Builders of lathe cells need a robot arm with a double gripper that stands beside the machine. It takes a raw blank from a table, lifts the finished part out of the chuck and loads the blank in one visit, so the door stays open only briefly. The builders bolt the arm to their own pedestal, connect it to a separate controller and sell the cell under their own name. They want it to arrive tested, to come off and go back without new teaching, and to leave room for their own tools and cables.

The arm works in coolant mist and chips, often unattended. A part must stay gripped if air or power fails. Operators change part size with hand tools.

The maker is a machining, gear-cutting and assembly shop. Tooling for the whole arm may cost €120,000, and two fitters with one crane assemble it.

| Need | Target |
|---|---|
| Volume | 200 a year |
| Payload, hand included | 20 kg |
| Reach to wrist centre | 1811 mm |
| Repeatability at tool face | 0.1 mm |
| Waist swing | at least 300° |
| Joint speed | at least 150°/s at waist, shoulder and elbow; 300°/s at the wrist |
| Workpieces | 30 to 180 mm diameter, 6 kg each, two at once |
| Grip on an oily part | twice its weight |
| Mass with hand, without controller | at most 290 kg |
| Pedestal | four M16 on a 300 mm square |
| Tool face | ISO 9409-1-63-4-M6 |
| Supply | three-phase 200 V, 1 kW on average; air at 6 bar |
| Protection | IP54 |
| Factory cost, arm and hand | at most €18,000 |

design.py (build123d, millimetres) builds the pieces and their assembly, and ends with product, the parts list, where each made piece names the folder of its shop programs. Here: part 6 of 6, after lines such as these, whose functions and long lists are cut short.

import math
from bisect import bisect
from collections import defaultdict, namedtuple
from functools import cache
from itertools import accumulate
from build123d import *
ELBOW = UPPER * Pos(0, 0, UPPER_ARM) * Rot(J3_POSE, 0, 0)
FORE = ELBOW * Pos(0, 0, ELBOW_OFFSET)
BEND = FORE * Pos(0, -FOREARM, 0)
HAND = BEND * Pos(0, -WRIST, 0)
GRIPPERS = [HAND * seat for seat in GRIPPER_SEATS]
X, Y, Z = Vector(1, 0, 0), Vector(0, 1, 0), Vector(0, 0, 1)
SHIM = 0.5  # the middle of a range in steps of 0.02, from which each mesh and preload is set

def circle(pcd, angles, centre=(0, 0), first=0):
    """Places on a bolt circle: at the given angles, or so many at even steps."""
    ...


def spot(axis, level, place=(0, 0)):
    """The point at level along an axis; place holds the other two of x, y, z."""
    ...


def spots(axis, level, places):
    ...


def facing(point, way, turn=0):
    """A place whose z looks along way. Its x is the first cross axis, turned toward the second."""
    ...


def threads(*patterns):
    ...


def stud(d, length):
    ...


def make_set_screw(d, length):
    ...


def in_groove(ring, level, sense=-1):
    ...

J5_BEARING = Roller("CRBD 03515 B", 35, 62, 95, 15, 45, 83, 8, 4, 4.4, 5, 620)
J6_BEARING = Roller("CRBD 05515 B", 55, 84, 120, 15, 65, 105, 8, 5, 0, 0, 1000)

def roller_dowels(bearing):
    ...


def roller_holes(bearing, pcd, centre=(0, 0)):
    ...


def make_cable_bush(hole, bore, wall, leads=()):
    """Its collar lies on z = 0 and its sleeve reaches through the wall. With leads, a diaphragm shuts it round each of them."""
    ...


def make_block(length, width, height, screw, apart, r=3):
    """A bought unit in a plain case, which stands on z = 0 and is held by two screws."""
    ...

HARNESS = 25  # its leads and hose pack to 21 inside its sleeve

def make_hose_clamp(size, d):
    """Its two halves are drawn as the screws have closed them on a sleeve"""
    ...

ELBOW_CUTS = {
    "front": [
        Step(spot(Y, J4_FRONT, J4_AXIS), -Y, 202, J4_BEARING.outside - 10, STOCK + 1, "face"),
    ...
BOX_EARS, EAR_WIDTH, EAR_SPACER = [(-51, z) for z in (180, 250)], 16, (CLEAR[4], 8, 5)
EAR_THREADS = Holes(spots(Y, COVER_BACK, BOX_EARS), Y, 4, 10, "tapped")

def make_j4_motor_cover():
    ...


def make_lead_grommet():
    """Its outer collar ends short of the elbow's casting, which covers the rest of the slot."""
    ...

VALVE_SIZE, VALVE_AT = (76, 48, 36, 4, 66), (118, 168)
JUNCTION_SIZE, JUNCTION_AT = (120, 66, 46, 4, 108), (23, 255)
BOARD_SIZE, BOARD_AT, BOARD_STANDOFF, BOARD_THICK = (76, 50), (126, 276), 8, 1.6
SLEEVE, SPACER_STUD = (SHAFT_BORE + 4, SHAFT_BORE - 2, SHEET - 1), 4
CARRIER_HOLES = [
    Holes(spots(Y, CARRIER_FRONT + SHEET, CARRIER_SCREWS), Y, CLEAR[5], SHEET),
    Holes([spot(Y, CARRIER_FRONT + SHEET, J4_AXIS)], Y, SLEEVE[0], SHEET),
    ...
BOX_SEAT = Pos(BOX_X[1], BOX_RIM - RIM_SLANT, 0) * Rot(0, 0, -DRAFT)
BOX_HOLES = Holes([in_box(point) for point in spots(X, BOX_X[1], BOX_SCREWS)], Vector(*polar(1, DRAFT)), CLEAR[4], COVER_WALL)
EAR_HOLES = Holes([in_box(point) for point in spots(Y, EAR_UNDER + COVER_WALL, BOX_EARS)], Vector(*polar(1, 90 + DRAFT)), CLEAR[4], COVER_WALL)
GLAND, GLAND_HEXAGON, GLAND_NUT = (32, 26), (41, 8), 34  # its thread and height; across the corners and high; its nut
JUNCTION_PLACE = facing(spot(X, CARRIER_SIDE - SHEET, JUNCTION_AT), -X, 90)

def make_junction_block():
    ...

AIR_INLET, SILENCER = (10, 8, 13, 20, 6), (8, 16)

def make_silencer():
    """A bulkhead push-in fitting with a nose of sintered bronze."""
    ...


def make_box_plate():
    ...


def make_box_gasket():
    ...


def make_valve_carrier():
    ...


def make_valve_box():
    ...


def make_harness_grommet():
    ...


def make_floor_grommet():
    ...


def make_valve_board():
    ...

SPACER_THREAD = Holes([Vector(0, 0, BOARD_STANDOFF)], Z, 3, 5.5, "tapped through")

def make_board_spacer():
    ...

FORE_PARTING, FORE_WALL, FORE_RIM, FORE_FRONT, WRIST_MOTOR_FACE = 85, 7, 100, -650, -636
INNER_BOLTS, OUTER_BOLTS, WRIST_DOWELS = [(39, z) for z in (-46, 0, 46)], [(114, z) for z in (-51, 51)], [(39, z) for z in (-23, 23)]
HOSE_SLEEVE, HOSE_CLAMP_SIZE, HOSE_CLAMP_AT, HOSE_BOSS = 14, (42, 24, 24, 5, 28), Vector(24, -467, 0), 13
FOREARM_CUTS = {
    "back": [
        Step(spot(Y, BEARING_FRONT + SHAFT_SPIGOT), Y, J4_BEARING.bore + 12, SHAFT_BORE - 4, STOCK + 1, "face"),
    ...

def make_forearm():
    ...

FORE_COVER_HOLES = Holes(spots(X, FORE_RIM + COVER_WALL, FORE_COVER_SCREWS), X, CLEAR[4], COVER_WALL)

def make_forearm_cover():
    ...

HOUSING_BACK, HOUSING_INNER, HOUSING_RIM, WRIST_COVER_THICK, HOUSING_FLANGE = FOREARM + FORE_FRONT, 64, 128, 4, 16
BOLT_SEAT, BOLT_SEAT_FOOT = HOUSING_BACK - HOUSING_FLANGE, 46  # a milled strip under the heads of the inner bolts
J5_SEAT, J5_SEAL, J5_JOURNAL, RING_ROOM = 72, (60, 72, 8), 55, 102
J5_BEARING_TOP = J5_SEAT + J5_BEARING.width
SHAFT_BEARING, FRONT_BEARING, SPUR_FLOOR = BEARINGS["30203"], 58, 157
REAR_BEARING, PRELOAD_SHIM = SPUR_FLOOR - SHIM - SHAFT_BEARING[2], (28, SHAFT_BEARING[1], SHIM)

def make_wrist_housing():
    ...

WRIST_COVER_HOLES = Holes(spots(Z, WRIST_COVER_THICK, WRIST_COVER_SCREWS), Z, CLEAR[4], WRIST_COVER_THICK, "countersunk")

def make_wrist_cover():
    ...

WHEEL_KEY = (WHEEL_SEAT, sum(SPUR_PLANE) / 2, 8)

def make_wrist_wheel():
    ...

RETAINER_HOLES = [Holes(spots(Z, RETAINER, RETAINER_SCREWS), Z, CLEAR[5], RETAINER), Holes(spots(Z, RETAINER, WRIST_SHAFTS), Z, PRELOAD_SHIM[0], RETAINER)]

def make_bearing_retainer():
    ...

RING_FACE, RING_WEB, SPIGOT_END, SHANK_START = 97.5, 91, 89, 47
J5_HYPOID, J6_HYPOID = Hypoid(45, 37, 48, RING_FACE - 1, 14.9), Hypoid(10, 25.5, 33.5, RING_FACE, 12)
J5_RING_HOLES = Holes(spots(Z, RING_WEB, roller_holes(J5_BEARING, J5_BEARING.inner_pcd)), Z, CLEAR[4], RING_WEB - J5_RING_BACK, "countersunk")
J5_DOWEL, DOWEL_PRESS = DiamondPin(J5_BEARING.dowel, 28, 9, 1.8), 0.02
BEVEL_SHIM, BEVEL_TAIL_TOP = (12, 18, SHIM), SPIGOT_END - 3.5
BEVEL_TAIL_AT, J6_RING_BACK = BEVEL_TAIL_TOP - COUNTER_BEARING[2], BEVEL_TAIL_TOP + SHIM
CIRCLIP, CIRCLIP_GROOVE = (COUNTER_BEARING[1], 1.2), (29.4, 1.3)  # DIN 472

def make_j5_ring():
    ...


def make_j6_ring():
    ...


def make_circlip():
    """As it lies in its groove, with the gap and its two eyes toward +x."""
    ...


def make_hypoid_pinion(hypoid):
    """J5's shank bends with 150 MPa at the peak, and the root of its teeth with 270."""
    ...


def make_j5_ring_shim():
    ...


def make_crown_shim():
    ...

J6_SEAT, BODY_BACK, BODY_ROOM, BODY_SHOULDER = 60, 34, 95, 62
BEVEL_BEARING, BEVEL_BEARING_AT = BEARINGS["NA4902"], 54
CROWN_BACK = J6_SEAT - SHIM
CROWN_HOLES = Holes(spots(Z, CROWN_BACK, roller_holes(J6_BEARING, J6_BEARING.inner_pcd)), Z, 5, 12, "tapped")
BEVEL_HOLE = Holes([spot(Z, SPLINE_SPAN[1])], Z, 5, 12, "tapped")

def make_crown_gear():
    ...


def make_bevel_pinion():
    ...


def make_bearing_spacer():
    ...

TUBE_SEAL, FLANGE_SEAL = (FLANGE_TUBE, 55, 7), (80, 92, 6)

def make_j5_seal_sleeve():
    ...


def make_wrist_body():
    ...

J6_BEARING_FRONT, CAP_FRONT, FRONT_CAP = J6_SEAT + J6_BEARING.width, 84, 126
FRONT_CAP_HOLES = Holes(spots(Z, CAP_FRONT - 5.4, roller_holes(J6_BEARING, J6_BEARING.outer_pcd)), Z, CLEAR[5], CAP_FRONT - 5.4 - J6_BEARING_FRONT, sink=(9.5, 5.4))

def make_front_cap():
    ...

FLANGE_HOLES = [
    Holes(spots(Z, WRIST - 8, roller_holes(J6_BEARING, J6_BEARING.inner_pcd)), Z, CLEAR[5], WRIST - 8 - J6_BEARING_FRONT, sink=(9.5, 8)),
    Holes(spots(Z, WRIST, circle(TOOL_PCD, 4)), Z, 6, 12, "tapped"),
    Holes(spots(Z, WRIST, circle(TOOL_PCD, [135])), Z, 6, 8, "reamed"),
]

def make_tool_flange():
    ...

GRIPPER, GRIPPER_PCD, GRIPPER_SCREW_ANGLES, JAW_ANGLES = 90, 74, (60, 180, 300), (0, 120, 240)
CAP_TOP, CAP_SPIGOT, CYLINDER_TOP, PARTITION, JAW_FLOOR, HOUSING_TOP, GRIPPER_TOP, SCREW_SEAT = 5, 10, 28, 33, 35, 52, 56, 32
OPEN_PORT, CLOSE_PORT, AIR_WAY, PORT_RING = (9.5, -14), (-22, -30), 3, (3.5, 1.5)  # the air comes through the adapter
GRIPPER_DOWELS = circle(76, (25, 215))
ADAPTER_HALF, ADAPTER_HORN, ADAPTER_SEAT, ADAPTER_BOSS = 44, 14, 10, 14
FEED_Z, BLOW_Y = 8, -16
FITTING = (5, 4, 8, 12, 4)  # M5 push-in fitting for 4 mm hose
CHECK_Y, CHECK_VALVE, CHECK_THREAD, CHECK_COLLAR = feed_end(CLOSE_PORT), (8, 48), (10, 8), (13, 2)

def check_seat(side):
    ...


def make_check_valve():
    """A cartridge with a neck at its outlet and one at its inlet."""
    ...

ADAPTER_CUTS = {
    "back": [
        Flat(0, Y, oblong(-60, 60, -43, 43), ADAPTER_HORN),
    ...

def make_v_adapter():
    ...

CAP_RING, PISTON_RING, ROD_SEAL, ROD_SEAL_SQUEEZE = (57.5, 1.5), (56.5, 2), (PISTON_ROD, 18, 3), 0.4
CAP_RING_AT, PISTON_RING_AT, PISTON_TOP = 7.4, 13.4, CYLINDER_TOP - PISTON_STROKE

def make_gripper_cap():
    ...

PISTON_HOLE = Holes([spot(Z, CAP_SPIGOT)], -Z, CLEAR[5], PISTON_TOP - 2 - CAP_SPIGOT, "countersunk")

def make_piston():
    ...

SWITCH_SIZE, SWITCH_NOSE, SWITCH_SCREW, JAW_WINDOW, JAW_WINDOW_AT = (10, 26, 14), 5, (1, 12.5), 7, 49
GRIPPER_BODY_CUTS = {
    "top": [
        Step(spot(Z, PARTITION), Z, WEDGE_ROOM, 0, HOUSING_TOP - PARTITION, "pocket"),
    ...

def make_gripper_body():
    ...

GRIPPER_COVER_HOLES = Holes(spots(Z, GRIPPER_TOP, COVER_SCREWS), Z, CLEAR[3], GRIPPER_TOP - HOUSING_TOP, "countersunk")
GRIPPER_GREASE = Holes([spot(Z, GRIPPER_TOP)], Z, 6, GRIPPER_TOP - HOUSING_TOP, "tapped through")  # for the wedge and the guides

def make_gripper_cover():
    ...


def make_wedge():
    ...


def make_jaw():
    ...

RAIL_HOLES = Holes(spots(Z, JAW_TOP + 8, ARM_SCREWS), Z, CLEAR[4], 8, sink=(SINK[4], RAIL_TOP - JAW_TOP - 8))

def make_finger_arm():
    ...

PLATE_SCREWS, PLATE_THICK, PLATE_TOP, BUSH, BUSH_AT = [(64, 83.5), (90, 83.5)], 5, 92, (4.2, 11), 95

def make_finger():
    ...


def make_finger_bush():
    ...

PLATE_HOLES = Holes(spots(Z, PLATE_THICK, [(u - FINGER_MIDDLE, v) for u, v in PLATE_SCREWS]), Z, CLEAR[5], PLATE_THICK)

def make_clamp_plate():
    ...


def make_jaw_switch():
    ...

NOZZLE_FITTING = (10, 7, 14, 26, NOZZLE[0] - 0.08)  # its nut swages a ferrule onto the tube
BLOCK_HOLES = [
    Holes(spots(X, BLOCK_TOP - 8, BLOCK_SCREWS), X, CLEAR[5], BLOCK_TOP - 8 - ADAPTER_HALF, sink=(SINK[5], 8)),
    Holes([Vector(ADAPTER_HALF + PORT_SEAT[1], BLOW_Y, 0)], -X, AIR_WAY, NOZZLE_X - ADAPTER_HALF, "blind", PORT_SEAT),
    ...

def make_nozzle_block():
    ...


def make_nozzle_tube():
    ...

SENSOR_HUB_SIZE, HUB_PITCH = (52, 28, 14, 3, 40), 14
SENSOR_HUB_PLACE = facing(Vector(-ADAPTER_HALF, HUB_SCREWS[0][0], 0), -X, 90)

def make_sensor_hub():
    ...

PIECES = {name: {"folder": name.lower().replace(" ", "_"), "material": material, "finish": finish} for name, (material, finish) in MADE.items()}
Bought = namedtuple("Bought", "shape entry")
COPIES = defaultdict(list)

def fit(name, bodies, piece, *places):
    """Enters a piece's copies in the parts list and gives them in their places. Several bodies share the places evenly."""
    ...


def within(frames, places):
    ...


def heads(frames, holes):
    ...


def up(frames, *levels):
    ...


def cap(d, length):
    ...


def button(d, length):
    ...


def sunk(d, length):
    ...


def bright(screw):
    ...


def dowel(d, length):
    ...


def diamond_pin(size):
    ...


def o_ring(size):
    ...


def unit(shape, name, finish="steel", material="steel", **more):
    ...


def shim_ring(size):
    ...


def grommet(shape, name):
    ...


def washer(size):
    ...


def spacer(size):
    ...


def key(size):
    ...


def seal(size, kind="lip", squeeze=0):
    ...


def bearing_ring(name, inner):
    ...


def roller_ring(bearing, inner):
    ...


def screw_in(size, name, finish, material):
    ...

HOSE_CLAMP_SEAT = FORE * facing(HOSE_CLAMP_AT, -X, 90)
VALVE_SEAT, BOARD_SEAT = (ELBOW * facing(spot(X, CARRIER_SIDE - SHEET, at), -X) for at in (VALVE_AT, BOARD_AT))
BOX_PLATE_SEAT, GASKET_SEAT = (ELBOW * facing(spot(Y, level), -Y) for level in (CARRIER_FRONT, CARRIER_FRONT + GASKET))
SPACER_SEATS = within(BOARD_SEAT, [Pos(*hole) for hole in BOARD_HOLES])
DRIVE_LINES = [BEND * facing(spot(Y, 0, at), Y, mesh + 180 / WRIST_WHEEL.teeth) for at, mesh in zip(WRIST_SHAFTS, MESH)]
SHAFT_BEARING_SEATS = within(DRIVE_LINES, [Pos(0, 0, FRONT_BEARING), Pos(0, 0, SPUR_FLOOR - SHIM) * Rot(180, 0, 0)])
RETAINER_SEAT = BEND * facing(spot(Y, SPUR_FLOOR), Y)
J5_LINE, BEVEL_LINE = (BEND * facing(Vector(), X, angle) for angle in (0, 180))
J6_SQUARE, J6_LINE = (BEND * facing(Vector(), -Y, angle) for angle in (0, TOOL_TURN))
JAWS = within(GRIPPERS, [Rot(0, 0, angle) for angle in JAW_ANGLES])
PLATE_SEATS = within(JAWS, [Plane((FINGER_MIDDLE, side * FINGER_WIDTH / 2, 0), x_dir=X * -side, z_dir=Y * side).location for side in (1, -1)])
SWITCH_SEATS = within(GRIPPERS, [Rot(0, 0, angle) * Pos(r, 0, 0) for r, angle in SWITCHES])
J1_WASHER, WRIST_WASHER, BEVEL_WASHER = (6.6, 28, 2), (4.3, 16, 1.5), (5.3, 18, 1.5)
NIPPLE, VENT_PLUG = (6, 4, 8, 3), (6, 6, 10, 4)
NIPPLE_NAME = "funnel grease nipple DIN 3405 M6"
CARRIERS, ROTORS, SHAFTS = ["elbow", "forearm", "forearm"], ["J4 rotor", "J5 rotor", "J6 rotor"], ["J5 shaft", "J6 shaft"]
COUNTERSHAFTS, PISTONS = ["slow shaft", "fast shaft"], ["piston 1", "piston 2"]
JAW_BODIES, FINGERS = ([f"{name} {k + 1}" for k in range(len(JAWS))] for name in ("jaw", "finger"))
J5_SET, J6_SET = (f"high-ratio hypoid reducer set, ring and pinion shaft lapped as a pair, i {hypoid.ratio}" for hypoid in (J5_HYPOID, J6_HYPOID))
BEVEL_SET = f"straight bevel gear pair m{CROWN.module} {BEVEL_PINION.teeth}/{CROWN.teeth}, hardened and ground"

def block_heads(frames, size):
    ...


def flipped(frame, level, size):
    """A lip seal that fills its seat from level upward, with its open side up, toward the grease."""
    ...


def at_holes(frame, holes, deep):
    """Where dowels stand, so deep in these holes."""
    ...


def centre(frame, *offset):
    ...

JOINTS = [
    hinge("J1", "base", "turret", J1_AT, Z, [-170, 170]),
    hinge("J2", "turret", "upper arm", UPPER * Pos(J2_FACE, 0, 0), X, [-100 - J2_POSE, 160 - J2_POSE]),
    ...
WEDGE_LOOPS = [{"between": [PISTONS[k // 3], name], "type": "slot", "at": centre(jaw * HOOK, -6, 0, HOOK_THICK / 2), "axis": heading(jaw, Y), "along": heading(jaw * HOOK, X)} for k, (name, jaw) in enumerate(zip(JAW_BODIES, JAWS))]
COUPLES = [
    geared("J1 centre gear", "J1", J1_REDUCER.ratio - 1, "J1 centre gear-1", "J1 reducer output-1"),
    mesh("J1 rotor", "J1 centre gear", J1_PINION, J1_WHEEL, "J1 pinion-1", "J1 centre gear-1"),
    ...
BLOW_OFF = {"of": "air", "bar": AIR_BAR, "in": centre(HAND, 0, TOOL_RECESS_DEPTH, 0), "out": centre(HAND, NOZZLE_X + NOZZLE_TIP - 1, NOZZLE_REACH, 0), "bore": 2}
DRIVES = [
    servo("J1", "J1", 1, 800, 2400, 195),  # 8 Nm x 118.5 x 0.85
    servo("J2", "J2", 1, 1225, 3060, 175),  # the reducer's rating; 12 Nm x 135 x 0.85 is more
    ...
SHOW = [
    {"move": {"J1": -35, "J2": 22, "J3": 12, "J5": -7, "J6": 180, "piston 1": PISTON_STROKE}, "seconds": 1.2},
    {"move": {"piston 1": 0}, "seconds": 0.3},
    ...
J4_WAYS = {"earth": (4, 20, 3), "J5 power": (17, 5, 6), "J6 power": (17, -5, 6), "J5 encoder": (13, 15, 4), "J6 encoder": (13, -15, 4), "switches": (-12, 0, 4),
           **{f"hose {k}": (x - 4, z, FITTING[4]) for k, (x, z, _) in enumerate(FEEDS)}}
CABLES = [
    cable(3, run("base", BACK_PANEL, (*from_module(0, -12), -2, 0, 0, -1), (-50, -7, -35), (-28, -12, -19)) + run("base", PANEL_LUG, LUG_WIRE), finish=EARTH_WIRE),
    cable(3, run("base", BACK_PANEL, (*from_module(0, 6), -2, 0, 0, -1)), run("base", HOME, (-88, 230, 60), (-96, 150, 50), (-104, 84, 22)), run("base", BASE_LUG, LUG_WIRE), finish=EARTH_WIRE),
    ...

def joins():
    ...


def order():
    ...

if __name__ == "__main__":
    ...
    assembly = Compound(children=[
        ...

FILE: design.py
        *fit("J4 motor cover", "elbow", make_j4_motor_cover(), ELBOW),  # J4 motor cover
        *fit("Lead grommet", "elbow", grommet(make_lead_grommet(), "split slide-in grommet for two leads"), ELBOW),  # Lead grommet
        *fit("J4 cover screw", "elbow", cap(4, 18), *heads(ELBOW, ELBOW_CUTS["jig"][0])),  # J4 cover screw
        *fit("Valve carrier", "elbow", make_valve_carrier(), ELBOW),  # Valve carrier
        *fit("Box plate", "elbow", make_box_plate(), BOX_PLATE_SEAT),  # Box plate
        *fit("Box gasket", "elbow", make_box_gasket(), GASKET_SEAT),  # Box gasket
        *fit("Cable sleeve", "elbow", grommet(make_cable_bush(*SLEEVE, [(x, -z, d) for x, z, d in J4_WAYS.values()]), "split multi-cable diaphragm grommet 54"), *heads(ELBOW, CARRIER_HOLES[1])),  # Cable sleeve
        *fit("Carrier screw", "elbow", cap(5, 16), *heads(ELBOW, CARRIER_HOLES[0])),  # Carrier screw
        *fit("Valve island", "elbow", unit(make_block(*VALVE_SIZE), "valve island, two double-solenoid 5/2 valves and one 2/2 valve, common exhaust port, five coils 24 V 1 W", "#b8bcc0 paint", "aluminium", grams=320), VALVE_SEAT),  # Valve island
        *fit("Valve screw", "elbow", cap(4, 40), *block_heads(VALVE_SEAT, VALVE_SIZE)),  # Valve screw
        *fit("Exhaust silencer", "elbow", unit(make_silencer(), "bulkhead exhaust silencer M10, sintered bronze, push-in for 6 mm hose", "brass", "brass", threads=stud(*AIR_INLET[:2])), *heads(ELBOW, CARRIER_HOLES[-1])),  # Exhaust silencer
        *fit("Junction block", "elbow", unit(make_junction_block(), f"harness break-out box, hard-wired through an M{GLAND[0]} gland, with keyed M17 and M12 sockets, 250 V 16 A, IP65", "black plastic", "PA6-GF30", grams=380), ELBOW),  # Junction block
        *fit("Junction screw", "elbow", cap(4, 50), *block_heads(ELBOW * JUNCTION_PLACE, JUNCTION_SIZE)),  # Junction screw
        *fit("Board spacer", "elbow", unit(make_board_spacer(), "hexagon spacer M3 x 8, male and female", "brass", "brass", threads=stud(3, SPACER_STUD) + threads(SPACER_THREAD)), *SPACER_SEATS),  # Board spacer
        *fit("Valve board", "elbow", make_valve_board(), *up(BOARD_SEAT, BOARD_STANDOFF)),  # Valve board
        *fit("Board screw", "elbow", cap(3, 6), *up(SPACER_SEATS, BOARD_STANDOFF + BOARD_THICK)),  # Board screw
        *fit("Valve box", "elbow", make_valve_box(), ELBOW * BOX_SEAT),  # Valve box
        *fit("Valve box screw", "elbow", button(4, 8), *heads(ELBOW * BOX_SEAT, BOX_HOLES)),  # Valve box screw
        *fit("Ear spacer", "elbow", spacer(EAR_SPACER), *heads(ELBOW, EAR_THREADS)),  # Ear spacer
        *fit("Ear screw", "elbow", button(4, 16), *heads(ELBOW * BOX_SEAT, EAR_HOLES)),  # Ear screw
        *fit("Harness grommet", "elbow", grommet(make_harness_grommet(), f"split slide-in grommet for {HARNESS} mm"), ELBOW * BOX_SEAT),  # Harness grommet
        *fit("Floor grommet", "elbow", grommet(make_floor_grommet(), "split slide-in grommet for four leads"), ELBOW * BOX_SEAT),  # Floor grommet
        *fit("Forearm", "forearm", make_forearm(), FORE),  # Forearm
        *fit("Forearm cover", "forearm", make_forearm_cover(), FORE),  # Forearm cover
        *fit("Forearm cover screw", "forearm", cap(4, 10), *heads(FORE, FORE_COVER_HOLES)),  # Forearm cover screw
        *fit("Hose clamp", "forearm", unit(make_hose_clamp(HOSE_CLAMP_SIZE, HOSE_SLEEVE), f"split hose clamp for {HOSE_SLEEVE} mm", "black plastic", "PP"), HOSE_CLAMP_SEAT),  # Hose clamp
        *fit("Hose clamp screw", "forearm", cap(5, 35), *block_heads(HOSE_CLAMP_SEAT, HOSE_CLAMP_SIZE)),  # Hose clamp screw
        *fit("Wrist dowel", "forearm", dowel(6, 16), *at_holes(FORE, FOREARM_CUTS["front"][-1], 10)),  # Wrist dowel
        *fit("Wrist housing", "forearm", make_wrist_housing(), BEND),  # Wrist housing
        *fit("Inner wrist bolt", "forearm", cap(6, 30), *within(BEND, [facing(point, -Y) for point in spots(Y, BOLT_SEAT, INNER_BOLTS)])),  # Inner wrist bolt
        *fit("Outer wrist bolt", "forearm", cap(6, 30), *within(FORE, [facing(point, Y) for point in spots(Y, WRIST_MOTOR_FACE, OUTER_BOLTS)])),  # Outer wrist bolt
        *fit("J5 hypoid pinion", "J5 shaft", unit(make_hypoid_pinion(J5_HYPOID), J5_SET), DRIVE_LINES[0]),  # J5 hypoid pinion
        *fit("J6 hypoid pinion", "J6 shaft", unit(make_hypoid_pinion(J6_HYPOID), J6_SET), DRIVE_LINES[1]),  # J6 hypoid pinion
        *fit("Shaft inner ring", SHAFTS, bearing_ring("30203", True), *SHAFT_BEARING_SEATS),  # Shaft inner ring
        *fit("Shaft outer ring", "forearm", bearing_ring("30203", False), *SHAFT_BEARING_SEATS),  # Shaft outer ring
        *fit("Preload shim", "forearm", shim_ring(PRELOAD_SHIM), *up(DRIVE_LINES, SPUR_FLOOR - SHIM)),  # Preload shim
        *fit("Bearing retainer", "forearm", make_bearing_retainer(), RETAINER_SEAT),  # Bearing retainer
        *fit("Retainer screw", "forearm", button(5, 16), *heads(RETAINER_SEAT, RETAINER_HOLES[0])),  # Retainer screw
        *fit("Wrist wheel key", SHAFTS, key(WHEEL_KEY), *up(DRIVE_LINES, WHEEL_KEY[1])),  # Wrist wheel key
        *fit("Wrist wheel", SHAFTS, make_wrist_wheel(), *DRIVE_LINES),  # Wrist wheel
        *fit("J5 seal", "forearm", seal(J5_SEAL), flipped(J5_LINE, HOUSING_INNER, J5_SEAL)),  # J5 seal
        *fit("J5 seal sleeve", "wrist", make_j5_seal_sleeve(), J5_LINE),  # J5 seal sleeve
        *fit("J5 outer ring", "forearm", roller_ring(J5_BEARING, False), *up(J5_LINE, J5_SEAT)),  # J5 outer ring
        *fit("J5 inner ring", "wrist", roller_ring(J5_BEARING, True), *up(J5_LINE, J5_SEAT)),  # J5 inner ring
        *fit("J5 outer screw", "forearm", cap(4, 18), *within(J5_LINE, [Pos(*at, J5_BEARING_TOP - J5_BEARING.sunk) for at in roller_holes(J5_BEARING, J5_BEARING.outer_pcd)])),  # J5 outer screw
        *fit("J5 hypoid ring", "wrist", unit(make_j5_ring(), J5_SET), J5_LINE),  # J5 hypoid ring
        *fit("J5 inner screw", "wrist", sunk(4, 30), *heads(J5_LINE, J5_RING_HOLES)),  # J5 inner screw
        *fit("J5 ring shim", "wrist", make_j5_ring_shim(), *up(J5_LINE, J5_BEARING_TOP)),  # J5 ring shim
        *fit("J5 dowel", "wrist", diamond_pin(J5_DOWEL), *within(J5_LINE, [Pos(*at, J5_SEAT - J5_DOWEL.shank) * Rot(0, 0, 90) for at in roller_dowels(J5_BEARING)])),  # J5 dowel
        *fit("Wrist cover", "forearm", make_wrist_cover(), *up(J5_LINE, HOUSING_RIM)),  # Wrist cover
        *fit("Wrist cover screw", "forearm", sunk(4, 12), *heads(up(J5_LINE, HOUSING_RIM), WRIST_COVER_HOLES)),  # Wrist cover screw
        *fit("Wrist body", "wrist", make_wrist_body(), BEND),  # Wrist body
        *fit("Bevel pinion", "J6 bevel", unit(make_bevel_pinion(), BEVEL_SET, threads=threads(BEVEL_HOLE)), BEVEL_LINE),  # Bevel pinion
        *fit("Bevel head inner ring", "J6 bevel", bearing_ring("NA4902", True), *up(J5_LINE, BEVEL_BEARING_AT)),  # Bevel head inner ring
        *fit("Bevel head outer ring", "wrist", bearing_ring("NA4902", False), *up(J5_LINE, BEVEL_BEARING_AT)),  # Bevel head outer ring
        *fit("Bearing spacer", "wrist", make_bearing_spacer(), J5_LINE),  # Bearing spacer
        *fit("Bevel tail inner ring", "J6 bevel", bearing_ring("6001", True), *up(J5_LINE, BEVEL_TAIL_AT)),  # Bevel tail inner ring
        *fit("Bevel tail outer ring", "wrist", bearing_ring("6001", False), *up(J5_LINE, BEVEL_TAIL_AT)),  # Bevel tail outer ring
        *fit("Bevel circlip", "wrist", unit(make_circlip(), "internal circlip DIN 472 {} x {}".format(*CIRCLIP), "blackened steel", "spring steel"), *up(J5_LINE, BEVEL_TAIL_TOP)),  # Bevel circlip
        *fit("Bevel shim", "J6 bevel", shim_ring(BEVEL_SHIM), *up(J5_LINE, BEVEL_TAIL_AT - SHIM, BEVEL_TAIL_TOP)),  # Bevel shim
        *fit("J6 hypoid ring", "J6 bevel", unit(make_j6_ring(), J6_SET), BEVEL_LINE),  # J6 hypoid ring
        *fit("Bevel washer", "J6 bevel", washer(BEVEL_WASHER), *up(J5_LINE, RING_FACE)),  # Bevel washer
        *fit("Bevel screw", "J6 bevel", cap(5, 12), *up(J5_LINE, RING_FACE + BEVEL_WASHER[2])),  # Bevel screw
        *fit("Crown gear", "hand", unit(make_crown_gear(), BEVEL_SET, threads=threads(CROWN_HOLES)), J6_LINE),  # Crown gear
        *fit("Crown shim", "hand", make_crown_shim(), *up(J6_LINE, CROWN_BACK)),  # Crown shim
        *fit("J6 outer ring", "wrist", roller_ring(J6_BEARING, False), *up(J6_SQUARE, J6_SEAT)),  # J6 outer ring
        *fit("J6 inner ring", "hand", roller_ring(J6_BEARING, True), *up(J6_LINE, J6_SEAT)),  # J6 inner ring
        *fit("Tool flange", "hand", make_tool_flange(), J6_LINE),  # Tool flange

        *fit("J6 inner screw", "hand", cap(5, 40), *heads(J6_LINE, FLANGE_HOLES[0])),  # J6 inner screw
        *fit("Tube seal", "wrist", seal(TUBE_SEAL), flipped(J6_SQUARE, -BODY_BACK, TUBE_SEAL)),  # Tube seal
        *fit("Front cap", "wrist", make_front_cap(), J6_SQUARE),  # Front cap
        *fit("Flange seal", "wrist", seal(FLANGE_SEAL), *up(J6_SQUARE, CAP_FRONT - FLANGE_SEAL[2])),  # Flange seal
        *fit("J6 outer screw", "wrist", cap(5, 30), *heads(J6_SQUARE, FRONT_CAP_HOLES)),  # J6 outer screw
        *fit("Tool dowel", "hand", dowel(6, 16), *at_holes(J6_LINE, FLANGE_HOLES[2], 8)),  # Tool dowel
        *fit("V adapter", "hand", make_v_adapter(), HAND),  # V adapter
        *fit("Adapter screw", "hand", cap(6, 20), *heads(HAND, ADAPTER_CUTS["front"][0])),  # Adapter screw
        *fit("Air fitting", "hand", screw_in(FITTING, "push-in fitting M5 for 4 mm hose", "nickel", "brass"), *heads(HAND, ADAPTER_CUTS["back"][-1])),  # Air fitting
        *fit("Check valve", "hand", unit(make_check_valve(), "pilot-operated check valve, M10 screw-in cartridge with seals, 10 bar", "nickel", "brass", threads=stud(*CHECK_THREAD)), *[seat for side in (-1, 1) for seat in heads(HAND, check_seat(side)[0])]),  # Check valve
        *fit("Gripper dowel", "hand", dowel(4, 16), *within(GRIPPERS, [Pos(*at, -5.5) for at in GRIPPER_DOWELS])),  # Gripper dowel
        *fit("Gripper cap", "hand", make_gripper_cap(), *GRIPPERS),  # Gripper cap
        *fit("Seat ring", "hand", o_ring(PORT_RING), *within(GRIPPERS, [Pos(*port) * in_groove(PORT_RING, 0, 1) for port in (OPEN_PORT, CLOSE_PORT)])),  # Seat ring
        *fit("Port ring", "hand", o_ring(PORT_RING), *within(GRIPPERS, [Pos(*CLOSE_PORT) * in_groove(PORT_RING, CAP_TOP, 1)])),  # Port ring
        *fit("Cap ring", "hand", o_ring(CAP_RING), *up(GRIPPERS, CAP_RING_AT)),  # Cap ring
        *fit("Gripper body", "hand", make_gripper_body(), *GRIPPERS),  # Gripper body
        *fit("Gripper screw", "hand", cap(6, 40), *within(GRIPPERS, [Pos(*at, SCREW_SEAT) for at in circle(GRIPPER_PCD, GRIPPER_SCREW_ANGLES)])),  # Gripper screw
        *fit("Port plug", "hand", Bought(make_set_screw(3, 4), {"bought": "ISO4026 M3x4"}), *up(heads(GRIPPERS, GRIPPER_BODY_CUTS["jig"][1]), -0.2)),  # Port plug
        *fit("Rod seal", "hand", seal(ROD_SEAL, "pneumatic rod", ROD_SEAL_SQUEEZE), *up(GRIPPERS, CYLINDER_TOP)),  # Rod seal
        *fit("Piston", PISTONS, make_piston(), *GRIPPERS),  # Piston
        *fit("Piston ring", PISTONS, o_ring(PISTON_RING), *up(GRIPPERS, PISTON_RING_AT)),  # Piston ring
        *fit("Piston screw", PISTONS, sunk(5, 16), *heads(GRIPPERS, PISTON_HOLE)),  # Piston screw
        *fit("Wedge", PISTONS, make_wedge(), *GRIPPERS),  # Wedge
        *fit("Jaw", JAW_BODIES, make_jaw(), *JAWS),  # Jaw
        *fit("Gripper cover", "hand", make_gripper_cover(), *GRIPPERS),  # Gripper cover
        *fit("Gripper cover screw", "hand", sunk(3, 10), *heads(GRIPPERS, GRIPPER_COVER_HOLES)),  # Gripper cover screw
        *fit("Gripper nipple", "hand", screw_in(NIPPLE, NIPPLE_NAME, "zinc steel", "steel"), *heads(GRIPPERS, GRIPPER_GREASE)),  # Gripper nipple
        *fit("Jaw switch", "hand", unit(make_jaw_switch(), "inductive proximity switch 24 V PNP with M8 plug", "#aaa074 plastic", "PBT-GF30"), *SWITCH_SEATS),  # Jaw switch
        *fit("Switch screw", "hand", cap(3, 20), *within(SWITCH_SEATS, [facing(spot(Z, CYLINDER_TOP - SWITCH_SIZE[2], SWITCH_SCREW), -Z)])),  # Switch screw
        *fit("Finger arm", JAW_BODIES, make_finger_arm(), *JAWS),  # Finger arm
        *fit("Finger arm screw", JAW_BODIES, cap(4, 16), *heads(JAWS, RAIL_HOLES)),  # Finger arm screw
        *fit("Finger", FINGERS, make_finger(), *JAWS),  # Finger
        *fit("Finger bush", FINGERS, make_finger_bush(), *within(JAWS, [facing(Vector(0, 0, BUSH_AT), X)])),  # Finger bush
        *fit("Clamp plate", FINGERS, make_clamp_plate(), *PLATE_SEATS),  # Clamp plate
        *fit("Clamp screw", FINGERS, bright(button(5, 12)), *heads(PLATE_SEATS, PLATE_HOLES)),  # Clamp screw
        *fit("Nozzle block", "hand", make_nozzle_block(), HAND),  # Nozzle block
        *fit("Nozzle ring", "hand", o_ring(PORT_RING), HAND * facing(Vector(ADAPTER_HALF, BLOW_Y, 0), X) * in_groove(PORT_RING, 0, 1)),  # Nozzle ring
        *fit("Nozzle block screw", "hand", cap(5, 30), *heads(HAND, BLOCK_HOLES[0])),  # Nozzle block screw
        *fit("Nozzle dowel", "hand", dowel(4, 10), *at_holes(HAND, ADAPTER_CUTS["left"][-1], 6)),  # Nozzle dowel
        *fit("Guard screw", "hand", bright(cap(4, 8)), *heads(HAND, BLOCK_HOLES[4])),  # Guard screw
        *fit("Guard corner screw", "hand", bright(cap(3, 6)), *heads(HAND, BLOCK_HOLES[5])),  # Guard corner screw
        *fit("Nozzle fitting", "hand", screw_in(NOZZLE_FITTING, "compression fitting M10 for 8 mm tube", "nickel", "brass"), *heads(HAND, BLOCK_HOLES[2])),  # Nozzle fitting
        *fit("Nozzle tube", "hand", make_nozzle_tube(), HAND),  # Nozzle tube
        *fit("Sensor hub", "hand", unit(make_sensor_hub(), "sensor distributor 24 V, four M8 sockets and an M12 trunk socket", "black plastic", "PA6"), HAND),  # Sensor hub
        *fit("Sensor hub screw", "hand", cap(3, 20), *block_heads(HAND * SENSOR_HUB_PLACE, SENSOR_HUB_SIZE)),  # Sensor hub screw
    ])

    product = {
        "name": "Machine-tending robot arm with double gripper",
        "yearly": 200,
        "pieces": PIECES,
        "bodies": {body: [copy.name for copies in COPIES.values() for copy in copies if copy.body == body] for body in ["base", *(joint["moves"] for joint in JOINTS)]},
        "joins": joins(),
        "joints": JOINTS,
        "loops": WEDGE_LOOPS,
        "couples": COUPLES,
        "drives": DRIVES,
        "tools": [{"on": "Tool flange-1", "at": centre(HAND), "payload_kg": 20}],
        "cables": CABLES,
        "order": order(),
        "show": SHOW,
        "stands": False,
        "mounted": ["Base-1"],
        # IP54 rests on the sealed motors, plugs and gear rooms, and on the gasket and grommets of the valve box.
        "spec": {"grams": 255000, "volts": 200, "watts": 1000, "ip": 54, "flows": [BLOW_OFF]},  # 250 kg of arm, and 5 kg estimated for the hand
    }
